An occupational health laboratory studies back strain among people who lift by hand in warehouses and repair depots. It needs a wearable passive exoskeleton that takes load off the lower back. The wearer's own bend supplies the energy, and the device gives it back on rising. Nothing powered may drive the hip. Walking must stay almost free.

Volunteers of different builds share each device, so it must be refitted between wearers. A standing wearer must be able to change the strength of help, set both hips alike, and keep the setting if power fails. Getting out must need no tools. It meets sweat, dust and indoor temperatures, and the textiles get washed.

The laboratory's precision workshop builds ten a year. That number pays for no moulds or press tools, and the shop can't laminate carbon fibre.

| Need | Target or limit |
|---|---|
| Help at each hip, strongest setting | 7.04 N m at a 90° bend |
| The same at a 30° bend | at most 1.5 N m |
| Peak help, weakest setting | at most 1.5 N m |
| Settings | at least 4, end to end within 2 s |
| Electrical supply, if any, on each side | 3.7 V, at most 3 W |
| Free hip movement | 20° back to 120° forward, 15° outward |
| Push on each thigh | at most 40 N |
| Hip breadth fitted | 330 to 440 mm |
| Length adjustment | back 40 mm, thigh 25 mm |
| Width over all, legs together, widest fit | 800 mm, for site doors |
| Mass | at most 6.5 kg |
| Duty | 500 bends a day for 100 days |

---

**What one bend has to store**

The help must be near zero in walking, 7.04 N m at 90°, and harmless in a deep squat. A plain torsion spring at the hip fails this. Even if it engages only at 10°, it gives 7.04 × 20/80 = 1.8 N m at 30°, over the limit, and it keeps growing beyond 90°.

I choose a torque that starts at 10° and swells and fades as a squared sine. At 30° that is 7.04 × (1 − cos 45°)/2 = 1.0 N m, and at 120° it is back to 4.9 N m. The springs at each hip then hold 4.9 J at 90° and 9.2 J at the 135° stop.

**Where the body takes the load**

The trunk side could push on a waist frame. At belt height, 106.5 mm above the hip axis, that takes 7040/106.5 = 66 N a side. A rod up to a back plate 506 mm above the hip needs only 14 N, so the rod wins. The thigh cuff sits 206 mm below the hip and presses with 7040/206 = 34 N.

Each hip gets its own drum, 130 mm across. Its shaft turns with the rod and its housing with the thigh. The hip plate swivels on the drum through a 6805 bearing, so it can stay with the pelvis while the housing turns. Front and rear hinge screws on a line through the hip axis let the thigh spread without torque.

**A cam that writes the torque curve**

Two like cams on the shaft push a follower straight rearward. Their notch has a constant 16 mm radius over the free range. The flank then lifts the follower 5.9 mm by the stop, which makes a disc of about 44 mm.

The force is high because the lift is short. At the stop the springs press with 705 N and move about 4.3 times as fast as the follower, so the cams carry about 3.0 kN. Cams and levers are therefore tool steel at 58 HRC, and the cam rollers run on needles. The cams sit either side of the springs so that the follower isn't skewed. The two shaft bearings share the load at 1.5 kN each, against a static rating of 2.3 kN.

**Changing strength without loading the springs**

A screw that preloads the springs would be simple, but each millimetre of preload costs 27 N, so a small motor would have to work against the springs at every change. I move the pivot of a lever between follower and springs instead.

Shifting the pivot 18 mm takes it from 17 to 33 mm off the cam follower's line, but only from 63 to 59 mm off the springs' line. With the slant of the lever's faces, I estimate that spring travel per millimetre of lift falls from 4.6 to 1.9. Torque goes with the square of that, to about a sixth. The lever's two races follow the resting followers at every setting, so a change does no work on the springs while the wearer is upright.

**Coils and leaves in series**

Two die springs, 18 × 60 mm and 17.6 N/mm each, stand side by side. Alone they would close 22.9 mm at the hip's stop, with a permitted stroke of 24. Three steel leaves of 115 N/mm together, in series, cut this to 705/35.2 = 20.0 mm.

The leaves are 2 × 25 mm strip on a 57 mm arm. Each takes 705 × 57/(3 × 16.7) = about 800 MPa at the stop. One leaf of the same stiffness would be 2.9 mm thick and take about 1,160 MPa.

**A screw that holds when the power is off**

The pivot rides on a slider moved by an M8 screw of 1.25 mm pitch. Its lead angle is 3.2°, so it locks at any thread friction above about 0.05, and no brake is needed. A small gearmotor turns it through equal gears at about 960 rpm: 20 mm/s, or 0.9 s from end to end.

The motor gives 6.4 N mm and the screw takes 1.1 N mm per newton, so the slider gets 5.8 N. I estimate that it needs 4.7 N. The driver limits current to 0.67 A, or 2.5 W. A slide potentiometer reads the slider itself, so the motor stops half a millimetre short of the track's ends.

**Rods, rail and fit**

Each rod is three aluminium tubes, 18 mm with a 1 mm wall, joined by printed elbows. It runs out round the body and down to the hip. Its section modulus is 215 mm³, so 7.04 N m gives 33 MPa in the plain tube.

The rods hang from sliders on a 25 mm square rail. Index holes every 10 mm let each side move 40 mm in and 60 mm out. Four lock holes at 15 mm pitch set the back length, and three set the thigh. The cuff pad sits 104 mm to one side of the thigh link and twists it with 34.2 N × 104 mm = 3.6 N m. A key in the tube carries that, so the lock screw doesn't have to.

**Making ten sets**

Shaped body parts are sintered in PA12: elbows, sliders, hip plates, yokes and cuffs. This needs no tooling and allows nut pockets and handed shapes. Nylon would creep under the mechanism's loads, so the side plates are milled from 7075, with hardened liners where rollers bear. Back plate and carriers are routed from 4 mm phenolic sheet, which is flat, stiff and within the shop's reach.

Cams, levers, rollers and pins are machined soft, hardened and ground. Cams and levers are ground in pairs so that both halves share the load. Straps are cut and sewn. Bearings, die springs, motors, cells, buckles and screws are bought.

**Leads that never cross a joint**

Each drum has its own 0.25 Ah cell, board, motor and sensor. Leads run beside the side plates, clear of cam and leaves. Board and cell sit on one hatch, and the leads have enough slack to be unplugged outside the drum. A rubber skin covers buttons and charge port. A lamp blinks the setting's number, so both hips can be matched.

**Building and opening a drum**

The drum is stacked from one side plate: liners, spacers, shaft with first cam, follower, adjuster with springs, leaves, second cam, rim cover, second plate. The hatch goes on last. Carriers, hip plate and thigh link follow. The shaft's square then goes into the rod head, which already hangs from the rail, and the textiles are threaded last. Charging needs no tools, and two screws release the hatch. Reaching the springs means taking off carriers and a side plate.

**Check against the brief**

- Strongest help: 7.04 N m at 90° by geometry. Friction adds to it in bending and takes from it in rising, so the return is to be tested.
- Help at 30°: 1.0 N m by geometry; what friction adds is to be tested.
- Weakest setting: estimated peak 1.2 N m, to be tested.
- Settings: met in number, five against at least four. The 0.9 s from end to end is worked out, and to be tested with real friction.
- Supply: not shown in full. On each side the motor's current limit means 2.5 W at 3.7 V, but 2.8 W from a full cell at 4.2 V. That leaves 0.2 W of the 3 W for the board, whose draw has to be worked out.
- Movement: met, 30° back to 135° forward against 20° and 120°. Outward spread has no stop, and is drawn at 20° against 15°.
- Walking: not shown in full. By geometry there is no help below 10°, but a stride bends the hip to about 30°, where the strongest setting resists with 1.0 N m. Whether that and the drag feel almost free is to be tested.
- No powered hip: met, the motor only shifts the lever's pivot.
- Thigh push: 34 N at the shortest link before friction, to be tested.
- Hip breadth: met by geometry. The frame sets 295 to 495 mm between the pads' middles, and the waist belt has a 170 mm tail. A 70 mm tail would run out near 410 mm, 30 mm short. Of the 100 mm more, 2 × 30 = 60 mm reaches 440 mm, and 40 mm stays to pull. A deeper belly takes up more, so the length is first to be tried on the stoutest volunteer.
- Lengths: met, 45 mm at the back and 30 mm at the thigh, for 40 and 25 mm asked.
- Width: met, 716 mm over the bolt heads at the widest fit, under the 800 mm limit.
- Mass: planned at 5.0 kg. A tally of parts comes nearer 5.6 kg, so it is to be weighed; both are inside 6.5 kg.
- Duty: 50,000 bends, to be tested on cams, noses and leaves.
- Power failure and getting out: met. The screw holds the setting, and side-release buckles free chest, waist and legs without tools.
- Washing: partly missed. Hip pads, back pads and waist belt come off, but the other straps and the chest pads are sewn on and must be washed on the device. Before release their sewn eyes at back plate, tongue, hip plates and cuffs must become loops closed by strap sliders, whose grip is to be tested. Room for the sliders has to be worked out first: the chest pads lie over the ends of their straps' eyes, and the leg straps' tabs run on only 22 mm past the hip plates' bars. The model still has these sewn eyes.
- Sweat and dust: not shown. Side plates and back wall have open windows, and cams and levers are blackened tool steel. Window covers and rust protection must be added, then tested.

Some weak spots stay open. The strength can be changed only when upright: if the wearer stoops, the slider can't follow and the controller cuts the motor. The motor's steady thrust is less than a quarter above the estimated need. If friction eats that up, the equal gears must become a reduction, for which the 2 s leave time. The pivot sits 23 mm inboard of its track, so at the hip's stop I estimate 2.4 kN on each of the slider's two lower rollers. Their pins and the pins' seats must be worked out for that before release. Cutting power only freezes the setting, so the buckles are the way out. Off the wearer, the thigh links swing until they meet the frame, so a tie to hold them must be added.

design.py (build123d, millimetres) builds the pieces and their assembly, and ends with product, the parts list, where each made piece names the folder of its shop programs. Its other words: bodies: what moves as one, the first standing still; joins: how the copies of a body hold; joints: a tree, each at 0 in the pose drawn; stops: copies that meet at the end of a range; couples: gears, screws, belts and cables; followers: pushed along until they touch; springs: their two ends; cables: drawn only; order: each copy with the way it comes from, and how far; show: about six seconds of the product at work; stands: false if it is held, hung or bolted down; mounted: what a wall, door or bench holds; slings: cloth or cord fast to two bodies; yearly: how many are made in a year; spec: the ratings, loads, sizes and flows of such a product; drives: what moves each axis. Part 1 of 4:

FILE: design.py
"""Quasi-passive back-support exoskeleton with a cam, lever and spring torque module at each hip.

It stands upright on its wearer: x to the rear, y to the wearer's right, z up.
Heights in the sizes count from the hip axis.
"""
import math

from build123d import *


# ---- Wearer and pose
HIP_Z = 285.5  # hip axis over the lowest edge of the cuffs
DRUM_Y = 236  # middle of each drum
LEFT, RIGHT = -1, 1
FLEXION = (-30, 135)  # the extension, more than any stride takes
PEAK_TORQUE, PEAK_ANGLE, FREE_ANGLE = 7.04, 90, 10  # N m at each hip, the bend at which it comes, and the bend at which assistance starts
SPLAY = 20  # abduction of the thigh links
CUFF_SWING = 15.36

# ---- Fits and fasteners
FIXED, SLIDING = 0.3, 0.5  # play of printed fits, across
PRESS, TIGHT = 0.02, 0.04  # interference on ground pieces, and on turned ones
M2_CLEAR, M3_CLEAR, M4_CLEAR, M5_CLEAR = 2.4, 3.4, 4.5, 5.5
M3_SINK, M2_HEAD_SEAT = 6.8, 4.2  # countersink for ISO 10642 M3, counterbore for ISO 4762 M2
BOLT_HOLE = 4.2  # close hole for the M4 cross bolts
NUT_AF, NUT_H, BOLT_TIP = 7, 5, 1.5  # ISO 10511 M4, and the least that a bolt stands out of it
ELBOW_GRIP, SLIDER_GRIP, HEAD_GRIP, KNUCKLE_GRIP, SADDLE_GRIP, SOCKET_GRIP, HOUSING_GRIP, CUFF_GRIP = 28, 28, 23.5, 22, 28, 36, 33, 18  # from head to nut
INSERT_L, HINGE_INSERT_L = 6, 9.5

# ---- Back plate, tongue and rail
RAIL_X, RAIL_Z = 159, 506
RAIL, RAIL_WALL, RAIL_L = 25, 1.5, 340
INDEX_FIRST, INDEX_PITCH, INDEX_COUNT, INDEX_HOLE = 37.5, 10, 11, 5.7  # width settings; the holes allow for the slider's play
PLATE_X, PLATE_T = 129, 4  # front face
PLATE_HALF = [(142, 38, 30), (170, 12, 14), (170, -23, 8), (108, -34, 30), (29, -34, 18), (29, -75, 6)]  # y, z, corner radius
STRAP_SLOT_Y, STRAP_SLOT_Z, STRAP_SLOT_L, STRAP_SLOT_W = 88, 26, 38, 5.5
PLATE_EYES = [(133, 28, 7), (17.5, -63, 4.5)]  # y, z, diameter
TONGUE_SCREWS = [(20, 28), (37, -27)]
TONGUE_T, CLINCH_HOLE = 3, 6.4  # for self-clinching nuts M5
TONGUE_HALF = [(28, 35, 5), (44, -22, 5), (44, -33, 5), (25, -33, 5), (25, -190, 3)]
TONGUE_SLOTS = [(18.5, 55), (8, 36)]  # y, length
TONGUE_SLOT_W, CHEST_Z = 4, 353
BLOCK_H, END_BLOCK_W, MID_BLOCK_W = 33, 12, 20
END_BLOCK_Y = (RAIL_L - END_BLOCK_W) / 2
END_SCREWS, MID_SCREWS = (-8, 8), (8, -30)  # heights from the rail
MID_BLOCK_REAR, GUSSET_DROP = 18.7, 42
GUSSET_EYE, GUSSET_EYE_D = (5, -37.5), 2.5  # from the block's foot, and from the rail

# ---- Sliders and rods
ROD_Y = 77.5
SLIDER_W, SLIDER_H, SLIDER_FRONT, SLIDER_REAR = 35, 36, 17.5, 20.5
PLUNGER_D, PLUNGER_NUT, PLUNGER_NUT_X = 10, (16, 5), 13  # M10 x 1, with a thin nut ISO 4035
SOCKET, SOCKET_END, COLLAR_D, COLLAR_END = 32, 447, 27, 437
SLEEVE_D, SLEEVE_WALL, SLEEVE_TOP, SLEEVE_END, SLEEVE_BOLT = 22, 1.8, 485, 386, 476
LOCK_PITCH, LOCK_NOTCH_W = 15, 13
HEIGHT_LOCK, HEIGHT_HOLES, HEIGHT_OUT = 447, 4, 86.5  # first hole, settings, and the travel that takes the tube clear of its sleeve
TUBE_D, TUBE_WALL, TUBE_TOP = 18, 1, 468
PLUG_L, PLUG_PLAY = 30, 0.16
UPPER_BEND_Z, LOWER_RUN, ROD_ANGLE, ROD_W = 296, 188, 45, 44
ELBOW, ELBOW_CHAMFER, ELBOW_R, SEAM_W, SEAM_DEPTH = 31, 7, 25, 0.6, 0.4
UPPER_LEGS, LOWER_LEGS = (48, 54), (52, 52)
TUBE_SHORT, ELBOW_BOLT = 16, 30  # a tube's end and its bolt, from the bend
HEAD_W, HEAD_T, HEAD_HALF, HEAD_NECK, HEAD_NECK_HALF = 27, 26, 22, 50, 14
HEAD_SOCKET, HEAD_BOLT, HEAD_BOSS_D = 20, 42, 27
HEAD_BOLT_SEAT = 57  # from the drum's middle: the cross bolt ends flush with the head's inner face, 1.5 from the carrier
HUB, HUB_T, HUB_SCREWS = 25, 10, 15
SQUARE, SQUARE_PLAY = 8, 0.03  # the shaft drives the hub by a square
HUB_SCREW_SEAT, CENTRE_SCREW_SEAT = 49.5, 48.5

# ---- Drum: x to the rear, y up, z along the shaft from the drum's middle
DRUM_R, SIDE_R, SIDE_IN, SIDE_T, BOSS_H = 65, 63, 17.5, 4, 3
SIDE_OUT = SIDE_IN + SIDE_T
SIDE_CHAMFER = 0.6
RELIEFS, RELIEF_R, RELIEF_W, RELIEF_DEPTH = [(46, 78), (100, 130), (158, 182), (204, 234), (258, 280)], 57.5, 5, 0.6
COVER_T, COVER_HALF, COVER_STEP_R, STRIP_T, STRIP_BLEND = 1.8, 20.5, 62, 1.5, 7
SPACER_R, SPACER_D, SPACER_ANGLES, THREAD_DEPTH = 58, 6, (38, 88, 142, 150, 193, 250, 288), 6
HATCH_L, HATCH_W, HATCH_SCREW_ANGLE = 64.4, 32.6, 25  # board and cell come out together on one hatch
COVER_SCREW_R, COVER_PAD_D, COVER_PAD_H = 64.8, 8, 4.5
# A rubber skin closes the band over the hatch. The buttons are pressed through it, and its rim laps the seam and presses on the cover
SKIN_T, SKIN_W, SKIN_ANGLE, SKIN_PRESS = 1, 36.5, 32.5, 0.2
SKIN_R = DRUM_R - SKIN_T
FLAP_W, FLAP_ENDS, FLAP_SLIT, FLAP_NOTCH = 15, (-2.5, 12), 1, 2.5  # its flap carries the charge port's bung, and is lifted with a nail
BEARING = (12, 24, 6, 15.8)  # 6901, full complement, rated 2.3 kN at rest for a load of 1.5: bore, outside, width, outside of the inner ring
BEARING_BOSS_D, BEARING_LIP_D, BEARING_SEAT = 27, 21, 6.08  # the seats leave the shaft end play
SEAT_D, COLLAR_SHAFT_D = 14, 17
KEY, KEY_L, KEY_DEPTH, KEYWAY_DEPTH = 3, 10, 1.8, 1.4  # DIN 6885 A 3 x 3
# Cam and lever are pairs of like plates on either side of the springs, so that no pin is skewed
CAM_IN, CAM_T, CAM_STEP, NOTCH_END, NOTCH_EDGE_R = 12.5, 4.5, 5, 50, 2  # the flank is laid out every so many degrees
CAM_HOLES = [(82, 15, 5), (112, 15.5, 5.5), (144, 16, 6), (180, 16, 7)]  # angle, radius, diameter
STOP_R, STOP_ANGLE, STOP_D, STOP_L, STOP_DEPTH = 16.5, 60, 4, 6, 2.9  # the stop keeps the coils from closing
STOP_SEAT = STOP_D - PRESS / 2  # the m6 pin brings the other half
PIN_D, PIN_PLAY = 5, 0.04
PIN_SEAT = PIN_D - PRESS
ROLLER_D, ROLLER_W, ROLLER_SLEEVE_D = 10, 4.7, 6.6
FOLLOWER_X, FOLLOWER_LIFT, FOLLOWER_WINDOW, FOLLOWER_WINDOW_L = 22.5, 7, 5.5, 12
AXLE_D, CAM_ROLLER_D, GUIDE_ROLLER_D, FOLLOWER_SLEEVE_D = 6, 13, 12, 10  # the cam follower
CAM_ROLLER_W, CAM_NEEDLES, ROLLER_SHIM = 4.9, (1.5, 4.8, 15), (6, 12, 0.2)  # each roller carries up to 1.7 kN on needles: diameter, length, count
CORE_HALF, FOLLOWER_HALF, ROLLER_GAP = 7, 7.1, 0.05  # half the widths of what passes between the lever plates
# Axle and follower pins are ground to length. Guide rollers and shoes sit on stubs, against shoulders that leave the rollers 0.4 and 0.3 of end play
PIN_SHOULDER = FOLLOWER_HALF + 2 * CAM_ROLLER_W + ROLLER_SHIM[2] + 4 * ROLLER_GAP
AXLE_STUB, PIN_STUB, PIN_EDGE = (5, 2.7), (4, 2.3), 0.2  # diameter, length
ROLLER_SLEEVE_L = PIN_SHOULDER - CORE_HALF - ROLLER_W - 3 * ROLLER_GAP
GUIDE_ROLLER_W, FOLLOWER_DEPTH = 3, 2.9  # the follower floats by 0.2 between the pockets' floors
SHOE_W, SHOE_RUN, SHOE_R, SHOE_T = 8, 5, 2, 2.6  # width, length of the flanks, corner radius, thickness
GROOVE_PLAY, GROOVE_DEPTH, LEAD_IN = 0.1, 2.6, 0.3
LINER_WALL, LINER_EDGE, BOND_LINE = 1.5, 0.2, 0.05  # hardened liners take the rollers' load off the aluminium
LEVER_IN, LEVER_T = 7.5, 4.5
ARM_HALF = LEVER_IN - 0.1  # the slider's arm keeps the lever plates clear of the cams
LEVER_LEAN = 0.8  # degrees that the resting lever turns for each mm of the pivot's travel
LEVER_RATIO, RATIO_FADE = 4.58, 0.006  # spring travel over follower lift at the high setting, and what it loses with each mm of travel
LEVER_TRACK = (-23, -7, 0)  # pivot settings at which the spring follower's track is laid out; it is one arc, so that it can be ground
LEVER_FACE = (-21.5, -9, -2)  # and the cam follower's
LEVER_NOSE_R, LEVER_NOSE_ANGLE = 20, 12  # below the last of them the face rounds off, which lessens the follower's side load
LEVER_INNER = [(-3, 8.5), (-6.3, 5.9), (-8.8, 1.5), (-25, -10), (-44, -14), (-49, -14.5)]
LEVER_OUTER = [(-68.5, -22), (-36, -26.5), (6, -8.5), (10, -3), (10, 3.5)]
LEVER_TIP, LEVER_TIP_R = (-1.5, 35), 1.5  # it passes the lower leaf root pin by 2 in the deepest bend, with the slider at the track's end
TIE_AT, TIE_D, TIE_PEG_D = (-32, -19), 8, 5  # the tie spaces the lever plates and keeps them in step
PIVOT_D, PIVOT_L, NEEDLE_OD, NEEDLE_L, PIVOT_NEEDLES = 10, 25, 14, 12, (1.5, 10.8, 18)  # HK1012, which a stepped mandrel sets in the middle of the arm
PIVOT_SEAT = PIVOT_D + PIN_PLAY / 2  # the m6 pin leaves 0.01 of play in the lever

# ---- Springs: b across and a along their line
SPRING_TILT, SPRING_B, LOWER_A = 12, -28, -38
COIL_D, COIL_BORE, COIL_FREE, COIL_APART = 18, 9, 60, 19
PRELOAD, COIL_SHIM = 0.2, (9, 15, 1)  # the shim under each coil is picked, in steps of 0.1, to give the preload
COIL_FITTED = COIL_FREE - PRELOAD
COIL_TURNS, COIL_WIRE = 12, 2.4
COIL_RATE, LEAF_RATE = 17.6, 115  # N/mm of one coil, and of the three leaves
SPRING_RATE = 1 / (1 / (2 * COIL_RATE) + 1 / LEAF_RATE)
GUIDE_SEAT, GUIDE_BAR, GUIDE_HALF, GUIDE_NOSE_R = 4, 4.5, 18, 4.3
GUIDE_END_R = 3.8  # the bent leaves pass the upper guide's end by 0.7 at full load
UPPER_A = LOWER_A + 2 * GUIDE_SEAT + COIL_SHIM[2] + COIL_FITTED
COIL_STROKE, LEAF_STROKE = 24, 7.5  # at the high setting the coils close by 24% of their length at 90 degrees, and by 33% at the stop
SHANK_D, SPIGOT_D, SPIGOT_L, STEM_L = 7, 8.6, 6, 45  # telescoping stems inside the coils
LEAF_T, LEAF_W, LEAF_COUNT, LEAF_R = 2, 25, 3, 16
LEAF_SLOPE, LEAF_HOOK, LEAF_TOUCH = 19, 30, 10  # degrees: the blade's rise, its hook, and where on the hook the roller bears
LEAF_L, LEAF_SPAN, LEAF_TAIL = 57, 16, 4  # from the hook to the pin over the leaves, on to the pin under them, and on to their end
LEAF_FREE = 1  # the hook is bent so many degrees further than it sits; the coil shim sets the preload
ROOT_PIN_D, ROOT_PIN_L, ROOT_PIN_DEPTH = 8, 40.7, 3  # both pins lie in both side plates, on 2.2 of full diameter at least, and so dowel them too
ROOT_PIN_SEAT = ROOT_PIN_D + PRESS
KEEPER_D, KEEPER_L, KEEPER_X, KEEPER_Z = 3, 12, 9.5, 5.5  # pegs in the root cap keep the leaves from creeping
ROOT_CAP_L, ROOT_CAP_H, ROOT_CAP_GAP = 8, 6, 0.2

# ---- Pivot adjuster: n away from the shaft and e along the screw
ADJUSTER_TILT = 25
PIVOT_N, PIVOT_LOW, PIVOT_HIGH, OVERTRAVEL = 36, -20, -2, 0.5  # drawn at high assistance
SCREW_N, MOTOR_N = 59, 74
TAB_N, TAB_LOW, TAB_HIGH = 84, -35, 33
WALL_T, BACK_T, LOWER_WALL_E, UPPER_WALL_E, WALL_N = 6, 4, -33.8, 26, 45
WALL_SCREWS, BACK_SCREW_Z = (48.5, 70), 8.5
WINDOW_E, WINDOW_L, WINDOW_W = -12, 28, 16
CARRIAGE_HALF, CARRIAGE_T, CARRIAGE_RISE, CARRIAGE_ROLLERS, CARRIAGE_NOSE_R = 10, 14, 3, 6, 9
CARRIAGE_PIN_Z, CARRIAGE_PIN_PILOT, CARRIAGE_PIN_HEAD = 7, (4.5, 1.5), (7, 1)  # the pins bottom in their holes, and their heads hold the rollers on
TRACK_BOSS_W, TRACK_DEPTH, TRACK_WINDOW = 16, 5, 8
NUT_D, NUT_L, NUT_SUNK = 11, 10, 3.5
LEAD_D, LEAD_PITCH, JOURNAL_D, JOURNAL_L = 8, 1.25, 4, 4.5
SCREW_BUSH = (4, 5.5, 4, 9.5, 0.75)  # bore, outside, length, flange, flange thickness
MODULE, TEETH, BACKLASH, GEAR_E, GEAR_HUB_D, GEAR_HUB_L, GEAR_W = 0.5, 30, 0.05, 17, 9, 4, 4.1
MOTOR_E, BRACKET_T, BRACKET_N, BRACKET_HALF = 12.5, 4, 68, 17.2
LANE, LANE_W = 15, 5.5  # the leads' ways beside the side plates, and the bracket's notches for them
MOTOR_SHAFT_D, MOTOR_SCREWS, MOTOR_SCREW_SEAT, MOTOR_L, MOTOR_RPM = 3, 9, 1.7, 29, 1200  # N30 gear motor
LOADED_RPM = 0.8 * MOTOR_RPM  # at 6.4 N mm
MOTOR_PILOT, MOTOR_SCREW_HOLE, MOTOR_HEAD_SEAT, MOTOR_GEAR_BORE = 4.05, 1.8, 3.3, 3.02

# ---- Electrics
BOARD_ANGLE, BOARD_R, BOARD_L, BOARD_W, BOARD_T = 63, 53.5, 40, 32, 1.6
BOARD_HOLES, BOARD_HOLE_D, POST_D, POST_PILOT = (31, 25), 2.4, 5.6, (1.7, 5.4)
BUTTON_AT, CHARGE_AT, LAMP_AT = [(-5.5, -9), (5.5, -9)], (0, 6), (-13, -7)
BUTTON_WELL, CHARGE_WELL, BUNG_GRIP = 8, (12, 9.5, 1.5), 0.3  # the well takes the 10.6 x 8.5 grip of a USB Micro-B plug; its bung is so much larger all round
PIPE_D, PIPE_L, PIPE_GAP = 3, 8, 1  # light pipe over the lamp that tells the setting
CELL_PLUG_AT, MOTOR_PLUG_AT, SENSOR_PLUG_AT, PLUG_PITCH, PLUG_H = (-15.5, 0), (13.8, -2), (13.8, 5), 2, 8  # JST PH, and ZH for the sensor
CELL_L, CELL_W, CELL_T = 26.5, 20, 6
CELL_ROOM, CELL_WALL, TRAY_DROP = 0.6, 1.2, 3.5  # the pouch may swell in its pocket, which hangs so far under the board
SENSOR, SENSOR_Z, SENSOR_TRAVEL = (35, 8, 6.5), -12.5, 20  # slide potentiometer on the back wall
SENSOR_LEVER, SENSOR_HOLE, SENSOR_HOLE_DEPTH = (4, 1.2, 10), 4.4, 3

# ---- Carriers, hub and hip plate
CARRIER_R, CARRIER_T, EAR_HALF, REAR_EAR_TOP = 43, 4, 14.5, 20
CARRIER_OUT = SIDE_OUT + CARRIER_T
CARRIER_SCREW_R = 36
CARRIER_SCREW_ANGLES = (66, 114, 180, 246, 294)  # four stand 6 degrees off even, to pass the guide groove
ACCESS_D = 7  # the hole in each rear ear, over a screw of the side plate
FRONT_X, REAR_X, FRONT_BLOCK_T, REAR_BLOCK_X = -76.5, 98, 11, 72
FRONT_SCREWS, REAR_SCREWS = [(-71, 10), (-71, -10)], [(93, 10), (93, -10), (78, 15)]
HIP_BEARING = (25, 37, 7, 28.8)  # 6805
RING_D, RING_L, RING_LIP_D, RING_SCREW_R = 56, 9.5, 34, 24
CORE_FLANGE_D, CORE_FLANGE_T, CORE_NECK_D, CORE_SHOULDER_D = 38, 1.5, 31, 28.5
CORE_RECESS_D, CORE_RECESS_T, CORE_HOLE_D = CORE_FLANGE_D + 0.4, CORE_FLANGE_T + 2 * BOND_LINE, CORE_NECK_D + 2 * BOND_LINE
CAP_T, CAP_SCREW_R, HUB_BORE = 2.5, 8.5, 8
HIP_W, HIP_T = 35.5, 5  # outer face, inboard of the drum's middle
HIP_FOLD, HIP_HALF, HIP_WING, HIP_TOP, HIP_BOTTOM, HIP_CORNER = 41, 80, 15, 122, -31, 9
BELT_Z, LOOP_H, LOOP_GAP, LOOP_T = 106.5, 31, 2.2, 1.6
LOOPS = [(8, 31), (52, 80)]
LEG_SLOT, LEG_SLOT_W, LEG_SLOT_BAR = [(53, -7), (70, 10.5)], 4, 10

# ---- Yoke, thigh link and cuff: x to the rear, y outboard, z up
HINGE_BUSH, HINGE_SHIM = (6, 8, 10, 12, 1), (5, 10, 0.5)  # the shim seats the hinge screw's shoulder on the block
SHOULDER_L, HINGE_PLAY = 12, 0.4  # end play on either side of a knuckle, for the printed yoke's length
HINGE_GAP = HINGE_BUSH[4] + HINGE_PLAY
KNUCKLE_T, KNUCKLE_W, KNUCKLE_END, KNUCKLE_BOLTS = 16, 26, -33, (-14, -24)
TENON_T, TENON_W, TENON_TOP = 10, 15.5, -8
YOKE_W, YOKE_TOP, YOKE_BOTTOM, YOKE_FRONT, YOKE_REAR = 20, -70, -85, -33, 66
SADDLE_L, SADDLE_W, SADDLE_TOP, SADDLE_END, SADDLE_BOLT_X, SADDLE_BOLT_Z = 40, 38, -69, -89, 11.5, -76.5
THIGH_SOCKET_D, THIGH_SOCKET_END, NUT_RECESS_W, NUT_RECESS_DEPTH = 38, -125, 10, 2
THIGH_SLEEVE_D, THIGH_SLEEVE_TOP, THIGH_SLEEVE_END, THIGH_SLEEVE_BOLT = 30, -89, -157, -96
RIB_W, RIB_H, THIGH_LOCK, THIGH_HOLES, THIGH_OUT = 13, 1.5, -111, 3, 57.5
THIGH_TUBE_D, THIGH_TUBE_TOP, THIGH_TUBE_END, THIGH_PLUG_L = 25, -101, -190, 22
# The pad twists the link with 3.6 N m. A key on the tube's plug passes that to a keyway under the sleeve's rib, at 6 MPa
THIGH_KEY_W, THIGH_KEY_R, THIGH_KEY_DROP, THIGH_KEY_ROOT_R, THIGH_KEY_SLOT, THIGH_PLUG_BORE = 8, 14.5, 3.5, 2.1, 9.8, 16
HOUSING_D, HOUSING_END, HOUSING_BOLT = 36, -213, -172
CUFF_X, CUFF_Z, CUFF_GUIDE_R, CUFF_GUIDE_ANGLE = -17, -206, 33.5, 11
CUFF_FACE, CUFF_WEB, CUFF_PLAY, CUFF_POST_D = -18, 3.5, 0.4, 7
DRAG_WASHER, DRAG_GAP = (7.5, 16, 2), 1.7  # felt: a light drag keeps the cuff as the thigh has set it
THIGH_Y, THIGH_R, CUFF_T, CUFF_H, CUFF_WRAP = -104, 79, 7, 50, 154
CUFF_TAIL, CUFF_SLOTS, CUFF_SLOT_L, CUFF_SLOT_W = -29, (-22.5, 147), 36, 6  # degrees round the thigh from its outer side
PAD_FROM, PAD_TO, PAD_H, PAD_W, PAD_T, PAD_BARB = 50, 130, 90, 99, 3.5, 0.8

# ---- Textiles
WEB_W, WEB_T, SHOULDER_W, SHOULDER_T = 25, 1.5, 36, 2
PADDING_T, CHEST_PAD_H, HIP_PAD_H = 4, 76, 64
LEG_START, LEG_HALF, LEG_REACH, LEG_Z, LEG_SLOPE, LEG_BUCKLE_Y = 66, 95, 185, -9, 18, -86  # the loop round the top of each thigh
TAIL_ANGLE, THIGH_TAIL, LEG_TAIL, SHOULDER_TAIL = 12, 60, 80, 80  # the loose ends by which the straps are pulled tight
LADDER_Z, LADDER_W, LADDER_T, LADDER_SLOT, LADDER_BAR, LADDER_STRAP = 395, 45, 6, 6, 3.5, 38  # ladder lock of each shoulder strap
BACK_PAD = (100, 42, 10)
BACK_PAD_Y = 100
CHEST_FRONT, CHEST_HALF, WAIST_FRONT, WAIST_REAR, SHOULDER_TOP = -115, 160, -120, 118, 600
# The chest loop is drawn for a girth of 970. Both straps slide in the buckle: it takes in to 890, and lets out to 1250 with 40 of each tail left
CHEST_TAIL_X, CHEST_PAD_ENDS = -20, (32, 72)  # where a tail ends beside the chest; a pad's ends from the middle, behind and in front
WAIST_TAIL_X = -81  # the waist belt's tail is 170 long, and ends just in front of the hip plate
SIDE_RELEASE_BUCKLE_STRAP = 25  # width of the strap
SIDE_RELEASE_BUCKLE_W = 31  # width
SIDE_RELEASE_BUCKLE_H = 8  # thickness
SIDE_RELEASE_BUCKLE_L = 56  # length, closed
SIDE_RELEASE_BUCKLE_SOCKET = 38  # length of the socket
SIDE_RELEASE_BUCKLE_POCKET = 22  # depth of the pocket for the prongs
SIDE_RELEASE_BUCKLE_SLOT = 3.5  # length of a strap slot
SIDE_RELEASE_BUCKLE_BAR = 3.2  # width of a strap bar
SIDE_RELEASE_BUCKLE_WALL = 1.4  # wall over the prongs
SIDE_RELEASE_BUCKLE_RING = 6  # length of the socket's closed mouth
BUCKLE_BAR = SIDE_RELEASE_BUCKLE_BAR + SIDE_RELEASE_BUCKLE_SLOT / 2  # from a slot's middle to the end
BUCKLE_SLOTS, BUCKLE_H = SIDE_RELEASE_BUCKLE_L - 2 * BUCKLE_BAR, SIDE_RELEASE_BUCKLE_H

UP = (Align.CENTER, Align.CENTER, Align.MIN)
DOWN = (Align.CENTER, Align.CENTER, Align.MAX)


# ======================================================================= Geometry
def turned(point, angle):
    c, s = math.cos(math.radians(angle)), math.sin(math.radians(angle))
    return Vector(point[0] * c - point[1] * s, point[0] * s + point[1] * c)


def polar(radius, angle):
    return turned((radius, 0), angle)


def on_adjuster(n, e):
    return turned((n, e), -ADJUSTER_TILT)


def on_springs(a, b=SPRING_B):
    return turned((b, a), -SPRING_TILT)


def on_rim(angle, radius=0):
    """A place in the drum whose z points outward, and whose y lies along the shaft."""
    return Plane(polar(radius, angle), x_dir=polar(1, angle - 90), z_dir=polar(1, angle)).location


def both_sides(points):
    return [(side * p[0], *p[1:]) for p in points for side in (LEFT, RIGHT)]


def mirrored_outline(half):
    return half + [(-p[0], *p[1:]) for p in reversed(half)]


def touched(centre, at, radius):
    """Where a roller, whose centre runs along a curve, touches what lies on its left."""
    along = (centre(at + 0.01) - centre(at - 0.01)).normalized()
    return centre(at) + turned(tuple(along), 90) * radius


def lever_track(follower, roller_d, settings):
    """Where a resting follower touches the lever. The track is its envelope, so a new setting doesn't load the springs."""
    def centre(setting):
        return turned(tuple(follower - on_adjuster(PIVOT_N, setting)), LEVER_LEAN * (PIVOT_HIGH - setting))
    return [touched(centre, setting, roller_d / 2) for setting in settings]


def follower_on_cam(flexion):
    """The cam follower's centre, for a torque that swells and fades as a squared sine: the springs must hold the work done so far."""
    bend, swell = math.radians(max(flexion - FREE_ANGLE, 0)), math.radians(PEAK_ANGLE - FREE_ANGLE)
    work = 1000 * PEAK_TORQUE * (bend - swell / math.pi * math.sin(math.pi * bend / swell)) / 2
    travel = math.sqrt(PRELOAD ** 2 + 2 * work / SPRING_RATE) - PRELOAD
    return polar(FOLLOWER_X + travel / (LEVER_RATIO - RATIO_FADE * travel), -flexion)


def rod_line(side):
    """The corners of a rod's centre line, from the slider down to the hip axis."""
    lower = polar(LOWER_RUN, ROD_ANGLE)
    y = side * (DRUM_Y + ROD_W)
    return [Vector(RAIL_X, side * ROD_Y, TUBE_TOP), Vector(RAIL_X, side * ROD_Y, UPPER_BEND_Z), Vector(lower.X, y, lower.Y), Vector(0, y, 0)]


def rod_bolts(side):
    """The way that the cross bolts point in each of a rod's three tubes."""
    line = rod_line(side)
    slant = (line[2] - line[1]).normalized()
    return [Vector(0, side, 0), (Vector(0, 0, 1) - slant * slant.Z).normalized(), Vector(0, side, 0)]


def round_thigh(angle, radius):
    return Vector(0, THIGH_Y) + polar(radius, 90 + angle)


ADJUSTER = Rot(0, 0, -ADJUSTER_TILT)
ALONG_SCREW = Rot(-90, 0, 0)  # a piece's z along e
SPRINGS = Rot(0, 0, -SPRING_TILT)
HOOK_CENTRE = on_springs(UPPER_A) - polar(LEAF_R - ROLLER_D / 2, 90 - LEAF_SLOPE + LEAF_TOUCH)
ROOT = Pos(HOOK_CENTRE) * Rot(0, 0, -LEAF_SLOPE) * Pos(LEAF_L, LEAF_R)  # under the leaves, at their upper pin
ROOT_PINS = [(ROOT * Pos(x, y)).position for x, y in ((0, LEAF_COUNT * LEAF_T + ROOT_PIN_D / 2), (LEAF_SPAN, -ROOT_PIN_D / 2))]
ROOT_CAP = ROOT * Pos(KEEPER_X, LEAF_COUNT * LEAF_T + ROOT_CAP_GAP)
BOARD = on_rim(BOARD_ANGLE, BOARD_R)
CELL = BOARD * Pos(0, 0, -TRAY_DROP - CELL_T)
COVER_SCREW_ANGLES = (BOARD_ANGLE - HATCH_SCREW_ANGLE, BOARD_ANGLE + HATCH_SCREW_ANGLE, SPACER_ANGLES[-1])
SIDE_SCREWS = ([polar(SPACER_R, a) for a in SPACER_ANGLES]
               + [on_adjuster(n, e + WALL_T / 2) for n in WALL_SCREWS for e in (LOWER_WALL_E, UPPER_WALL_E)]
               + [(ROOT_CAP * Pos(0, ROOT_CAP_H / 2)).position])
CARRIER_SCREWS = [polar(CARRIER_SCREW_R, a) for a in CARRIER_SCREW_ANGLES]
ACCESS_AT = on_adjuster(WALL_SCREWS[0], UPPER_WALL_E + WALL_T / 2)
TRACK_ENDS = [on_adjuster(SCREW_N, e + CARRIAGE_RISE + way * (CARRIAGE_ROLLERS + OVERTRAVEL)) for e, way in ((PIVOT_LOW, -1), (PIVOT_HIGH, 1))]
FOLLOWER_ENDS = [Vector(FOLLOWER_X - OVERTRAVEL, 0), Vector(FOLLOWER_X + FOLLOWER_WINDOW_L, 0)]
GROOVES = [[on_springs(a - SHOE_RUN / 2 - OVERTRAVEL), on_springs(a + SHOE_RUN / 2 + stroke)] for a, stroke in ((LOWER_A, COIL_STROKE + LEAF_STROKE), (UPPER_A, LEAF_STROKE))]
# Each liner: its rollers' way, the width between its flanks, and its depth
LINERS = {"follower": (FOLLOWER_ENDS, GUIDE_ROLLER_D + GROOVE_PLAY, FOLLOWER_DEPTH), "track": (TRACK_ENDS, ROLLER_D + GROOVE_PLAY, TRACK_DEPTH)}
MIDDLE_RUN = (rod_line(RIGHT)[2] - rod_line(RIGHT)[1]).length
KNUCKLE_X = (FRONT_X - HINGE_GAP - KNUCKLE_T / 2, REAR_X + HINGE_GAP + KNUCKLE_T / 2)
CUFF_POSTS = [Vector(CUFF_X, 0)] + [Vector(CUFF_X, 0) + polar(CUFF_GUIDE_R, a) for a in (-CUFF_GUIDE_ANGLE, CUFF_GUIDE_ANGLE)]
CUFF_POST_END = CUFF_FACE - CUFF_WEB


def corner(before, at, after):
    """A rounded corner: where the arc starts, its middle, where it ends, and the degrees that it turns to the left."""
    a, p, b = (Vector(*q[:2]) for q in (before, at, after))
    radius = at[2] if len(at) > 2 else 0
    come, go = (p - a).normalized(), (b - p).normalized()
    turn = math.atan2(come.cross(go).Z, come.dot(go))
    if not radius:
        return p, None, p, math.degrees(turn)
    back = radius * math.tan(abs(turn) / 2)
    return p - come * back, p + (go - come).normalized() * radius * (1 / math.cos(turn / 2) - 1), p + go * back, math.degrees(turn)


def outline(points):
    """A sketch from corners (x, y) or (x, y, radius)."""
    if sum(p[0] * q[1] - q[0] * p[1] for p, q in zip(points, points[1:] + points[:1])) < 0:
        points = points[::-1]
    corners = [corner(points[k - 1], p, points[(k + 1) % len(points)]) for k, p in enumerate(points)]
    with BuildSketch() as sketch:
        with BuildLine():
            for k, (start, middle, end, _) in enumerate(corners):
                Line(corners[k - 1][2], start)
                if middle is not None:
                    ThreePointArc(start, middle, end)
        make_face()
    return sketch.sketch


def arcs(points):
    """A chain of arcs, each through three of the points."""
    return [ThreePointArc(points[k:k + 3]) for k in range(0, len(points) - 2, 2)]


def slot(ends, width):
    with BuildSketch() as sketch:
        SlotCenterPoint((ends[0] + ends[1]) / 2, ends[1], width)
    return sketch.sketch


def arc_slot(radius, start, end, width, centre=Vector()):
    middle, half = (start + end) / 2, width / 2
    with BuildSketch() as sketch:
        with BuildLine():
            for r in (radius - half, radius + half):
                ThreePointArc([centre + polar(r, a) for a in (start, middle, end)])
            for a, way in ((start, -90), (end, 90)):
                ThreePointArc(centre + polar(radius - half, a), centre + polar(radius, a) + polar(half, a + way), centre + polar(radius + half, a))
        make_face()
    return sketch.sketch


def layer(sketch, low, high, mode=Mode.ADD, plane=Plane.XY):
    """Extrudes a sketch between two heights over a plane."""
    extrude(plane.offset(low) * sketch, amount=high - low, dir=plane.z_dir, mode=mode)


def drill(at, way, d, depth):
    with Locations(Plane(at, z_dir=way)):
        Cylinder(d / 2, depth, align=UP, mode=Mode.SUBTRACT)


def socket_bore(at, way, d, depth, lead=0.6):
    """A bore with a lead-in."""
    drill(at, way, d, depth)
    with Locations(Plane(at, z_dir=way)):
        Cone(d / 2 + lead, d / 2, lead, align=UP, mode=Mode.SUBTRACT)


COARSE = {2: 0.4, 3: 0.5, 4: 0.7, 5: 0.8}


def tapped_depths(d, thread):
    """The tap drill, and how deep its point goes under a blind thread."""
    core = round(d - COARSE[d], 2)
    return core, round(thread + 3 * COARSE[d] + 0.3 * core, 2)


def blind_thread(at, way, d, thread):
    core, point = tapped_depths(d, thread)
    drill(at, way, d, thread)
    drill(at, way, core, point - 0.3 * core)
    with Locations(Plane(at, z_dir=way).offset(point - 0.3 * core)):
        Cone(core / 2, 0, 0.3 * core, align=UP, mode=Mode.SUBTRACT)


def nut_trap(at, way, grip):
    """The hexagonal pocket at the far end of a grip that is centred at a point."""
    with BuildSketch(mode=Mode.PRIVATE) as trap:
        RegularPolygon((NUT_AF + 0.3) / 2, 6, major_radius=False)
    layer(trap.sketch, -grip / 2 - 8, -grip / 2, Mode.SUBTRACT, Plane(at, z_dir=way))


def bolt_seats(at, way, grip):
    """The hole, head seat and nut trap of an M4 cross bolt whose grip is centred at a point."""
    plane = Plane(at, z_dir=way)
    with Locations(plane):
        Cylinder(M4_CLEAR / 2, grip, mode=Mode.SUBTRACT)
    drill(plane.offset(grip / 2).origin, way, 8, 8)
    nut_trap(at, way, grip)


def turned_piece(profile):
    """A piece of revolution about z from corners (diameter, z)."""
    with BuildPart() as piece:
        with BuildSketch(Plane.XZ):
            add(outline([(d / 2, z) for d, z in profile]))
        revolve(axis=Axis.Z)
    return piece.part


def double_ended(half):
    return turned_piece([(d, -z) for d, z in reversed(half)] + half)


def ring(bore, outside, length, edge=0.2, mouth=0.2):
    with BuildPart() as piece:
        Cylinder(outside / 2, length, align=UP)
        if edge:
            chamfer(piece.edges().filter_by(GeomType.CIRCLE), edge)
        Hole(bore / 2)
        if mouth:
            chamfer(piece.edges().filter_by(GeomType.CIRCLE).group_by(SortBy.RADIUS)[0], mouth)
    return piece.part


def other_hand(part, about):
    with BuildPart() as piece:
        add(part)
        mirror(about=about, mode=Mode.REPLACE)
    return piece.part


# ======================================================================= Upper body module
BLOCK_SCREWS = both_sides([(END_BLOCK_Y, z) for z in END_SCREWS]) + [(0, z) for z in MID_SCREWS]


def make_back_plate():
    with BuildPart() as plate:
        with BuildSketch():
            add(outline(mirrored_outline(PLATE_HALF)))
            with GridLocations(2 * STRAP_SLOT_Y, 2 * STRAP_SLOT_Z, 2, 2):
                SlotOverall(STRAP_SLOT_L + 4, STRAP_SLOT_W, mode=Mode.SUBTRACT)
        extrude(amount=PLATE_T)
        for y, z, d in both_sides(PLATE_EYES):
            with Locations((y, z)):
                Hole(d / 2)
        with Locations(*both_sides(TONGUE_SCREWS)):
            Hole(M5_CLEAR / 2)
        with Locations(*BLOCK_SCREWS):
            Hole(M4_CLEAR / 2)
    return plate.part


def make_tongue():
    with BuildPart() as tongue:
        with BuildSketch():
            add(outline(mirrored_outline(TONGUE_HALF)))
            for y, length in both_sides(TONGUE_SLOTS):
                with Locations((y, CHEST_Z - RAIL_Z)):
                    SlotOverall(length, TONGUE_SLOT_W, rotation=90, mode=Mode.SUBTRACT)
            with Locations((0, sum(MID_SCREWS) / 2)):
                RectangleRounded(52, 22, 6, mode=Mode.SUBTRACT)  # lightening window
        extrude(amount=TONGUE_T)
        with Locations(*both_sides(TONGUE_SCREWS)):
            Hole(CLINCH_HOLE / 2)
        with Locations(*[(0, z) for z in MID_SCREWS]):
            Hole(M4_CLEAR / 2)
    return tongue.part


INDEX_HOLES = [side * (INDEX_FIRST + k * INDEX_PITCH) for side in (LEFT, RIGHT) for k in range(INDEX_COUNT)]


def make_rail():
    with BuildPart() as rail:
        with BuildSketch(Plane.XZ):
            Rectangle(RAIL, RAIL)
            Rectangle(RAIL - 2 * RAIL_WALL, RAIL - 2 * RAIL_WALL, mode=Mode.SUBTRACT)
        extrude(amount=RAIL_L / 2, both=True)
        for y in INDEX_HOLES:
            drill((RAIL / 2, y, 0), (-1, 0, 0), INDEX_HOLE, 2 * RAIL_WALL)
        drill((RAIL / 2, 0, 0), (-1, 0, 0), BOLT_HOLE, 2 * RAIL_WALL)
    return rail.part


BLOCK_FOOT = PLATE_X + PLATE_T - RAIL_X


def rail_window(width, play):
    """The way of the rail through a block, with a lead-in on both faces."""
    Box(RAIL + play, width, RAIL + play, mode=Mode.SUBTRACT)
    for side in (LEFT, RIGHT):
        with BuildSketch(Plane((0, side * width / 2, 0), x_dir=(1, 0, 0), z_dir=(0, -side, 0)), mode=Mode.PRIVATE) as mouth:
            Rectangle(RAIL + play + 1.2, RAIL + play + 1.2)
        extrude(mouth.sketch, amount=0.6, taper=45, mode=Mode.SUBTRACT)


def make_end_block():
    half = BLOCK_H / 2
    with BuildPart() as block:
        layer(outline([(BLOCK_FOOT, -half), (half, -half, 2), (half, half, 2), (BLOCK_FOOT, half)]), -END_BLOCK_W / 2, END_BLOCK_W / 2, plane=Plane.XZ)
        rail_window(END_BLOCK_W, FIXED)
        for z in END_SCREWS:
            drill((BLOCK_FOOT, 0, z), (1, 0, 0), 5, 10)
    return block.part


def make_centre_block():
    half = BLOCK_H / 2
    side_view = [(BLOCK_FOOT, -GUSSET_DROP), (BLOCK_FOOT + 14, -GUSSET_DROP, 2), (MID_BLOCK_REAR, -half, 2), (MID_BLOCK_REAR, half, 2), (BLOCK_FOOT, half)]
    with BuildPart() as block:
        layer(outline(side_view), -MID_BLOCK_W / 2, MID_BLOCK_W / 2, plane=Plane.XZ)
        rail_window(MID_BLOCK_W, FIXED)
        for z in MID_SCREWS:
            drill((BLOCK_FOOT, 0, z), (1, 0, 0), 5, 10)
        drill((MID_BLOCK_REAR, 0, 0), (-1, 0, 0), 5, 10)
        drill((BLOCK_FOOT + GUSSET_EYE[0], -MID_BLOCK_W / 2, GUSSET_EYE[1]), (0, 1, 0), GUSSET_EYE_D, MID_BLOCK_W)
    return block.part


def socket_notch(width, top, bottom):
    """The slot in a socket that leaves room for the lock screw, open at the bottom."""
    return slot([Vector(0, top), Vector(0, bottom - width)], width)


def make_slider():
    with BuildPart() as slider:
        with Locations(((SLIDER_REAR - SLIDER_FRONT) / 2, 0, 0)):
            Box(SLIDER_FRONT + SLIDER_REAR, SLIDER_W, SLIDER_H)
        fillet(slider.edges(), 2)
        with BuildSketch(Plane.XY.offset(SOCKET_END - RAIL_Z)):
            RectangleRounded(SOCKET - 2, SOCKET, 4)
        extrude(amount=RAIL_Z - SOCKET_END)
        with Locations((0, 0, COLLAR_END - RAIL_Z)):
            Cylinder(COLLAR_D / 2, SOCKET_END - COLLAR_END, align=UP)
        rail_window(SLIDER_W, SLIDING)
        socket_bore((0, 0, COLLAR_END - RAIL_Z), (0, 0, 1), SLEEVE_D + FIXED, SLEEVE_TOP - COLLAR_END)
        layer(socket_notch(LOCK_NOTCH_W, SLEEVE_BOLT - RAIL_Z, COLLAR_END - RAIL_Z), 0, SOCKET, Mode.SUBTRACT, Plane.YZ)
        bolt_seats((0, 0, SLEEVE_BOLT - RAIL_Z), (0, -1, 0), SLIDER_GRIP)
        drill((0, 0, 0), (1, 0, 0), PLUNGER_D + SLIDING, SLIDER_REAR)
        with BuildSketch(Plane.YZ):  # trap for the index plunger's nut
            RegularPolygon((PLUNGER_NUT[0] + FIXED) / 2, 6, major_radius=False)
        extrude(amount=PLUNGER_NUT_X + PLUNGER_NUT[1], mode=Mode.SUBTRACT)
    return slider.part


# Each tube: diameter, wall, length, cross holes along y, lock holes in the wall at +x
TUBES = {
    "sleeve": (SLEEVE_D, SLEEVE_WALL, SLEEVE_TOP - SLEEVE_END, [SLEEVE_BOLT - SLEEVE_END], [HEIGHT_LOCK - SLEEVE_END - k * LOCK_PITCH for k in range(HEIGHT_HOLES)]),
    "upper": (TUBE_D, TUBE_WALL, TUBE_TOP - UPPER_BEND_Z - TUBE_SHORT, [ELBOW_BOLT - TUBE_SHORT], [HEIGHT_LOCK - UPPER_BEND_Z - TUBE_SHORT]),
    "middle": (TUBE_D, TUBE_WALL, MIDDLE_RUN - 2 * TUBE_SHORT, [ELBOW_BOLT - TUBE_SHORT, MIDDLE_RUN - TUBE_SHORT - ELBOW_BOLT], []),
    "lower": (TUBE_D, TUBE_WALL, LOWER_RUN - TUBE_SHORT - HEAD_SOCKET, [HEAD_BOLT - HEAD_SOCKET, LOWER_RUN - ELBOW_BOLT - HEAD_SOCKET], []),
    "thigh": (THIGH_TUBE_D, TUBE_WALL, THIGH_TUBE_TOP - THIGH_TUBE_END, [HOUSING_BOLT - THIGH_TUBE_END], []),
}


def tube(d, wall, length, cross_holes, lock_holes):
    with BuildPart() as piece:
        with BuildSketch():
            Circle(d / 2)
            Circle(d / 2 - wall, mode=Mode.SUBTRACT)
        extrude(amount=length)
        for z in cross_holes:
            drill((0, -d, z), (0, 1, 0), BOLT_HOLE, 2 * d)
        for z in lock_holes:
            drill((0, 0, z), (1, 0, 0), M4_CLEAR, d)
    return piece.part


def make_height_sleeve():
    return tube(*TUBES["sleeve"])


def make_upper_tube():
    return tube(*TUBES["upper"])


def make_middle_tube():
    return tube(*TUBES["middle"])


def make_lower_tube():
    return tube(*TUBES["lower"])


ROD_PLUG_D, THIGH_PLUG_D, PLUG_EDGE = TUBE_D - 2 * TUBE_WALL - PLUG_PLAY, THIGH_TUBE_D - 2 * TUBE_WALL - PLUG_PLAY, 0.6


def make_rod_plug():
    """Bonded into the upper tube's top, and tapped M4 for the lock screw"""
    with BuildPart() as plug:
        Cylinder(ROD_PLUG_D / 2, PLUG_L, align=DOWN)
        chamfer(plug.edges().filter_by(GeomType.CIRCLE), PLUG_EDGE)
        drill((TUBE_D / 2, 0, HEIGHT_LOCK - TUBE_TOP), (-1, 0, 0), 4, TUBE_D)
    return plug.part


def elbow(k, legs, seam=False):
    """The right rod's elbow at corner k of its line. The eight-sided section twists through the bend from one bolt's way to the next."""
    line, bolts = rod_line(RIGHT), rod_bolts(RIGHT)[k - 1:k + 1]
    come, go = (line[k] - line[k - 1]).normalized(), (line[k + 1] - line[k]).normalized()
    bend, normal = come.get_angle(go), come.cross(go).normalized()
    back = ELBOW_R * math.tan(math.radians(bend / 2))
    outward, hinge = come.cross(normal), Axis((0, 0, 0), normal)
    carried = bolts[0].rotate(hinge, bend)
    twist = math.degrees(math.atan2(carried.cross(bolts[1]).dot(go), carried.dot(bolts[1])))
    a, b = ELBOW / 2, ELBOW / 2 - ELBOW_CHAMFER
    section = outline(mirrored_outline([(b, a, 4), (a, b, 4), (a, -b, 4), (b, -a, 4)]))
    planes = []
    for share in (0, 0.25, 0.5, 0.75, 1):
        along = come.rotate(hinge, share * bend)
        across = bolts[0].rotate(hinge, share * bend).rotate(Axis((0, 0, 0), along), share * twist)
        planes.append(Plane((outward.rotate(hinge, share * bend) - outward) * ELBOW_R - come * back, x_dir=across, z_dir=along))
    with BuildPart() as piece:
        loft([(plane * section).face() for plane in planes])
        for plane, way, leg, bolt in zip((planes[0], planes[-1]), (-come, go), legs, bolts):
            extrude(plane * section, amount=leg - back, dir=way)
            socket_bore(way * leg, -way, TUBE_D + FIXED, leg - TUBE_SHORT)
            bolt_seats(way * ELBOW_BOLT, bolt, ELBOW_GRIP)
        if seam:  # where the upright leg meets the bend
            with BuildSketch(mode=Mode.PRIVATE) as core:
                add(section)
                offset(amount=-SEAM_DEPTH)
            with BuildSketch(planes[0].offset(-SEAM_W / 2)):
                Circle(ELBOW)
                add(core.sketch, mode=Mode.SUBTRACT)
            extrude(amount=-SEAM_W, mode=Mode.SUBTRACT)
    return piece.part


def make_right_upper_elbow():
    return elbow(1, UPPER_LEGS, seam=True)


def make_left_upper_elbow():
    return other_hand(make_right_upper_elbow(), Plane.XZ)


def make_right_lower_elbow():
    return elbow(2, LOWER_LEGS)


def make_left_lower_elbow():
    return other_hand(make_right_lower_elbow(), Plane.XZ)

def make_rod_head():
    """x along the rod from the hip axis, z outboard from the face toward the drum."""
    axis = ROD_W - HEAD_W
    plan = [(-HEAD_HALF, -HEAD_HALF, 11), (20, -HEAD_HALF, 20), (HEAD_NECK, -HEAD_NECK_HALF), (HEAD_NECK, HEAD_NECK_HALF), (20, HEAD_HALF, 20), (-HEAD_HALF, HEAD_HALF, 11)]
    with BuildPart() as head:
        layer(outline(plan), 0, HEAD_T)
        fillet([e for e in head.edges().group_by(Axis.Z)[-1] if e.center().X < HEAD_NECK - 1], 6)
        chamfer([e for e in head.edges().group_by(Axis.Z)[0] if e.center().X < HEAD_NECK - 1], 1.5)
        with BuildSketch(Plane.YZ.offset(13)):
            with Locations((0, axis)):
                Circle(HEAD_BOSS_D / 2)
        extrude(amount=HEAD_NECK - 13)
        socket_bore((HEAD_NECK, 0, axis), (-1, 0, 0), TUBE_D + FIXED, HEAD_NECK - HEAD_SOCKET)
        with BuildSketch():
            RectangleRounded(HUB + FIXED, HUB + FIXED, 1.5)
        extrude(amount=HUB_T, mode=Mode.SUBTRACT)
        with Locations((0, 0, HEAD_T)):
            CounterBoreHole(M4_CLEAR / 2, 5, HEAD_W + HEAD_T - CENTRE_SCREW_SEAT)
            with GridLocations(HUB_SCREWS, HUB_SCREWS, 2, 2):
                CounterBoreHole(M3_CLEAR / 2, 3.1, HEAD_W + HEAD_T - HUB_SCREW_SEAT)
        bolt_seats((HEAD_BOLT, 0, HEAD_BOLT_SEAT - HEAD_GRIP / 2 - HEAD_W), (0, 0, 1), HEAD_GRIP)
    return head.part


def make_hub_insert():
    with BuildPart() as insert:
        with BuildSketch():
            RectangleRounded(HUB, HUB, 2, rotation=ROD_ANGLE)
        extrude(amount=HUB_T)
        chamfer(insert.edges().group_by(Axis.Z)[-1] + insert.edges().group_by(Axis.Z)[0], 0.3)
        Box(SQUARE, SQUARE, HUB_T, align=UP, mode=Mode.SUBTRACT)
        with Locations(Rot(0, 0, ROD_ANGLE)):
            with GridLocations(HUB_SCREWS, HUB_SCREWS, 2, 2):
                Hole(3 / 2)
    return insert.part


# ======================================================================= Torque module: housing
def side_plate_outline():
    with BuildSketch() as sketch:
        Circle(SIDE_R)
        add(ADJUSTER * outline([(0, TAB_LOW), (TAB_N, TAB_LOW, 3), (TAB_N, TAB_HIGH, 3), (0, TAB_HIGH)]))
        fillet([v for v in sketch.vertices() if abs(Vector(v).length - SIDE_R) < 0.01], 7)
    return sketch.sketch


def stop_groove():
    return arc_slot(STOP_R, STOP_ANGLE + FLEXION[0], STOP_ANGLE + FLEXION[1], STOP_D + 0.3)


def reliefs():
    return [arc_slot(RELIEF_R, start, end, RELIEF_W) for start, end in RELIEFS]


def liner_pocket(ends, width):
    return slot(ends, width + 2 * (LINER_WALL + BOND_LINE))


def sunk(sketch, depth, lead_in=LEAD_IN):
    """A pocket in the face at z = 0, with a lead-in."""
    layer(sketch, 0, depth, Mode.SUBTRACT)
    with BuildSketch(mode=Mode.PRIVATE) as mouth:
        add(sketch)
        offset(amount=lead_in)
    extrude(mouth.sketch, amount=lead_in, taper=45, mode=Mode.SUBTRACT)


def make_left_side_plate():
    """z = 0 is the face toward the mechanism."""
    top = SIDE_T + BOSS_H
    with BuildPart() as plate:
        layer(side_plate_outline(), 0, SIDE_T)
        chamfer(plate.edges().group_by(Axis.Z)[-1], SIDE_CHAMFER)
        Cylinder(BEARING_BOSS_D / 2, top, align=UP)
        layer(slot(TRACK_ENDS, TRACK_BOSS_W), 0, top)
        chamfer(plate.edges().group_by(Axis.Z)[-1], SIDE_CHAMFER)
        socket_bore((0, 0, 0), (0, 0, 1), BEARING[1], BEARING_SEAT, LEAD_IN)
        Hole(BEARING_LIP_D / 2)
        for ends, width, depth in LINERS.values():
            layer(liner_pocket(ends, width), 0, depth, Mode.SUBTRACT)
        layer(slot(TRACK_ENDS, TRACK_WINDOW), 0, top, Mode.SUBTRACT)
        layer(slot(FOLLOWER_ENDS, FOLLOWER_WINDOW), 0, top, Mode.SUBTRACT)
        for ends in GROOVES:
            sunk(slot(ends, SHOE_W + GROOVE_PLAY), GROOVE_DEPTH)
        for pin in ROOT_PINS:
            socket_bore(pin, (0, 0, 1), ROOT_PIN_SEAT, ROOT_PIN_DEPTH, LEAD_IN)
        layer(stop_groove(), 0, STOP_DEPTH, Mode.SUBTRACT)
        for relief in reliefs():
            layer(relief, SIDE_T - RELIEF_DEPTH, SIDE_T, Mode.SUBTRACT)
        with Locations(*CARRIER_SCREWS):
            Hole(3 / 2)
        with Locations(*[p + Vector(0, 0, SIDE_T) for p in SIDE_SCREWS]):
            CounterSinkHole(M3_CLEAR / 2, M3_SINK / 2, counter_sink_angle=90)
    return plate.part


def make_right_side_plate():
    return other_hand(make_left_side_plate(), Plane.XY)


def liner(ends, width, depth):
    """It lies along x, about the origin."""
    run = (ends[1] - ends[0]).length
    with BuildPart() as piece:
        with BuildSketch():
            SlotCenterToCenter(run, width + 2 * LINER_WALL)
            SlotCenterToCenter(run, width, mode=Mode.SUBTRACT)
        extrude(amount=depth)
        chamfer(piece.edges().group_by(Axis.Z)[0] + piece.edges().group_by(Axis.Z)[-1], LINER_EDGE)
    return piece.part


def make_follower_liner():
    return liner(*LINERS["follower"])


def make_track_liner():
    return liner(*LINERS["track"])


def cover_screw_seat(place):
    """A pad that straddles a rim spacer, with the countersunk hole for its screw. The place's z points outward from the shaft."""
    with Locations(place * Pos(0, 0, COVER_SCREW_R)):
        Cylinder(COVER_PAD_D / 2, COVER_PAD_H, align=DOWN)
    with Locations(place * Pos(0, 0, SPACER_R) * Rot(90, 0, 0)):
        Cylinder(SPACER_D / 2, SIDE_IN, mode=Mode.SUBTRACT)
    with Locations(place * Pos(0, 0, COVER_SCREW_R)):
        CounterSinkHole(M3_CLEAR / 2, M3_SINK / 2, COVER_SCREW_R - SPACER_R, counter_sink_angle=90)


def rim_shell(low, high, angle, width):
    """A part of the rim between two radii, so many degrees either way. z points outward from the shaft."""
    with BuildPart() as shell:
        with BuildSketch(Plane.XZ):
            Circle(high)
            Circle(low, mode=Mode.SUBTRACT)
            Polygon((0, 0), polar(2 * high, 90 - angle), polar(2 * high, 90 + angle), align=None, mode=Mode.INTERSECT)
        extrude(amount=width / 2, both=True)
    return shell.part


def make_rim_cover():
    wall_top, inside = UPPER_WALL_E + WALL_T + 0.1, SIDE_IN - 0.1
    skin_seat = rim_shell(SKIN_R + SKIN_PRESS, DRUM_R + 1, SKIN_ANGLE + math.degrees(FIXED / DRUM_R), SKIN_W + 2 * FIXED)
    with BuildPart() as cover:
        for bore, half, low, high in ((DRUM_R - COVER_T, COVER_HALF, TAB_LOW - 3.5, TAB_HIGH + 3.5), (COVER_STEP_R, inside, LOWER_WALL_E - 0.2, wall_top)):
            with BuildSketch():
                Circle(DRUM_R)
                Circle(bore, mode=Mode.SUBTRACT)
                add(ADJUSTER * outline([(0, low), (TAB_N, low), (TAB_N, high), (0, high)]), mode=Mode.SUBTRACT)
            extrude(amount=half, both=True)
        with BuildSketch() as blend:  # it runs on over the adjuster
            Circle(DRUM_R)
            add(ADJUSTER * outline([(0, wall_top), (TAB_N, wall_top), (TAB_N, wall_top + STRIP_T), (0, wall_top + STRIP_T)]))
            fillet(blend.vertices().sort_by(Axis.Y)[-1], STRIP_BLEND)
            Circle(DRUM_R - COVER_T, mode=Mode.SUBTRACT)
            add(ADJUSTER * outline([(0, wall_top), (TAB_N, wall_top), (TAB_N, wall_top + STRIP_BLEND), (0, wall_top + STRIP_BLEND)]), mode=Mode.INTERSECT)
        extrude(amount=inside, both=True)
        with Locations(on_rim(BOARD_ANGLE)):
            Box(HATCH_L + 2 * FIXED, HATCH_W + 2 * FIXED, TAB_N, align=UP, mode=Mode.SUBTRACT)
            add(skin_seat, mode=Mode.SUBTRACT)
        cover_screw_seat(on_rim(COVER_SCREW_ANGLES[-1]))
    return cover.part


HATCH_SCREWS = [Rot(0, way * HATCH_SCREW_ANGLE, 0) for way in (-1, 1)]


def charge_well(oversize=0):
    length, width, radius = CHARGE_WELL
    with BuildSketch() as sketch:
        with Locations(CHARGE_AT):
            RectangleRounded(length + 2 * oversize, width + 2 * oversize, radius + oversize)
    return sketch.sketch


def make_board_hatch():
    """A part of the rim over two spacers, with posts for the board. z points outward from the shaft."""
    top = Pos(0, 0, BOARD_R + BOARD_T)
    with BuildPart() as hatch:
        Box(HATCH_L, HATCH_W, TAB_N, align=UP)
        Cylinder(COVER_STEP_R, 2 * SIDE_IN, rotation=(90, 0, 0), mode=Mode.SUBTRACT)
        with Locations(top):
            with GridLocations(*BOARD_HOLES, 2, 2):
                Cylinder(POST_D / 2, DRUM_R - BOARD_R, align=UP)
                Cylinder(POST_PILOT[0] / 2, POST_PILOT[1], align=UP, mode=Mode.SUBTRACT)
            with Locations(*BUTTON_AT):
                Hole(BUTTON_WELL / 2)
            with Locations(LAMP_AT):
                Hole((PIPE_D + FIXED) / 2)
        Cylinder(SKIN_R, 2 * SIDE_IN, rotation=(90, 0, 0), mode=Mode.INTERSECT)
        layer(charge_well(), BOARD_R, DRUM_R, Mode.SUBTRACT)
        for place in HATCH_SCREWS:
            cover_screw_seat(place)
    return hatch.part


def flap_slit():
    (root, tip), inner, outer = FLAP_ENDS, FLAP_W / 2, FLAP_W / 2 + FLAP_SLIT
    return outline(mirrored_outline([(inner, tip, 2), (inner, root, 0.45 * FLAP_SLIT), (outer, root, 0.45 * FLAP_SLIT), (outer, tip + FLAP_NOTCH, 2)]))


def make_hatch_skin():
    with BuildPart() as skin:
        add(rim_shell(SKIN_R, DRUM_R, SKIN_ANGLE, SKIN_W))
        layer(flap_slit(), BOARD_R, DRUM_R + 1, Mode.SUBTRACT)
        with Locations(*HATCH_SCREWS):
            Cylinder(COVER_PAD_D / 2, DRUM_R + 1, align=UP, mode=Mode.SUBTRACT)
        drill(LAMP_AT, (0, 0, 1), PIPE_D, DRUM_R)
    return skin.part


def make_charge_port_bung():
    with BuildPart() as bung:
        add(rim_shell(COVER_STEP_R, SKIN_R, SKIN_ANGLE, SKIN_W))
        layer(charge_well(BUNG_GRIP), BOARD_R, DRUM_R, Mode.INTERSECT)
    return bung.part


def make_cell_tray():
    """It hangs under the board by the board's screws, and walls the cell off from solder joints and leaves. With the hatch out, the cell slides out of its open end."""
    with BuildPart() as tray:
        with BuildSketch(Plane.XY.offset(-TRAY_DROP)):
            with GridLocations(0, BOARD_HOLES[1], 1, 2):
                SlotCenterToCenter(BOARD_HOLES[0], POST_D)
        extrude(amount=CELL_WALL)
        with Locations((0, -CELL_WALL / 2, CELL_WALL - TRAY_DROP)):
            Box(CELL_W + CELL_ROOM + 2 * CELL_WALL, CELL_L + CELL_WALL, CELL_T + CELL_ROOM + 2 * CELL_WALL, align=DOWN)
        with Locations((0, 0, -TRAY_DROP)):
            Box(CELL_W + CELL_ROOM, CELL_L, CELL_T + CELL_ROOM, align=DOWN, mode=Mode.SUBTRACT)
        with GridLocations(*BOARD_HOLES, 2, 2):
            Cylinder(POST_D / 2, TRAY_DROP, align=DOWN)
            Hole((BOARD_HOLE_D + FIXED) / 2)
    return tray.part


# ======================================================================= Lower body module
def carrier_outline():
    ears = [(FRONT_X, -EAR_HALF, 2), (REAR_X, -EAR_HALF, 2), (REAR_X, EAR_HALF, 2), (87, EAR_HALF, 4), (81, REAR_EAR_TOP, 4), (0, REAR_EAR_TOP), (0, EAR_HALF), (FRONT_X, EAR_HALF, 2)]
    with BuildSketch() as sketch:
        Circle(CARRIER_R)
        add(outline(ears))
        necks = [v for v in sketch.vertices() if abs(Vector(v).length - CARRIER_R) < 0.01]
        fillet([v for v in necks if v.X < 0 or v.Y > 0], 14)
        fillet(sketch.vertices().sort_by_distance((CARRIER_R, -EAR_HALF))[0], 3)
        with Locations(TRACK_ENDS[1]):
            Circle(TRACK_BOSS_W / 2 + 1, mode=Mode.SUBTRACT)
        fillet(sketch.vertices().sort_by_distance(TRACK_ENDS[1])[:2], 2)
    return sketch.sketch
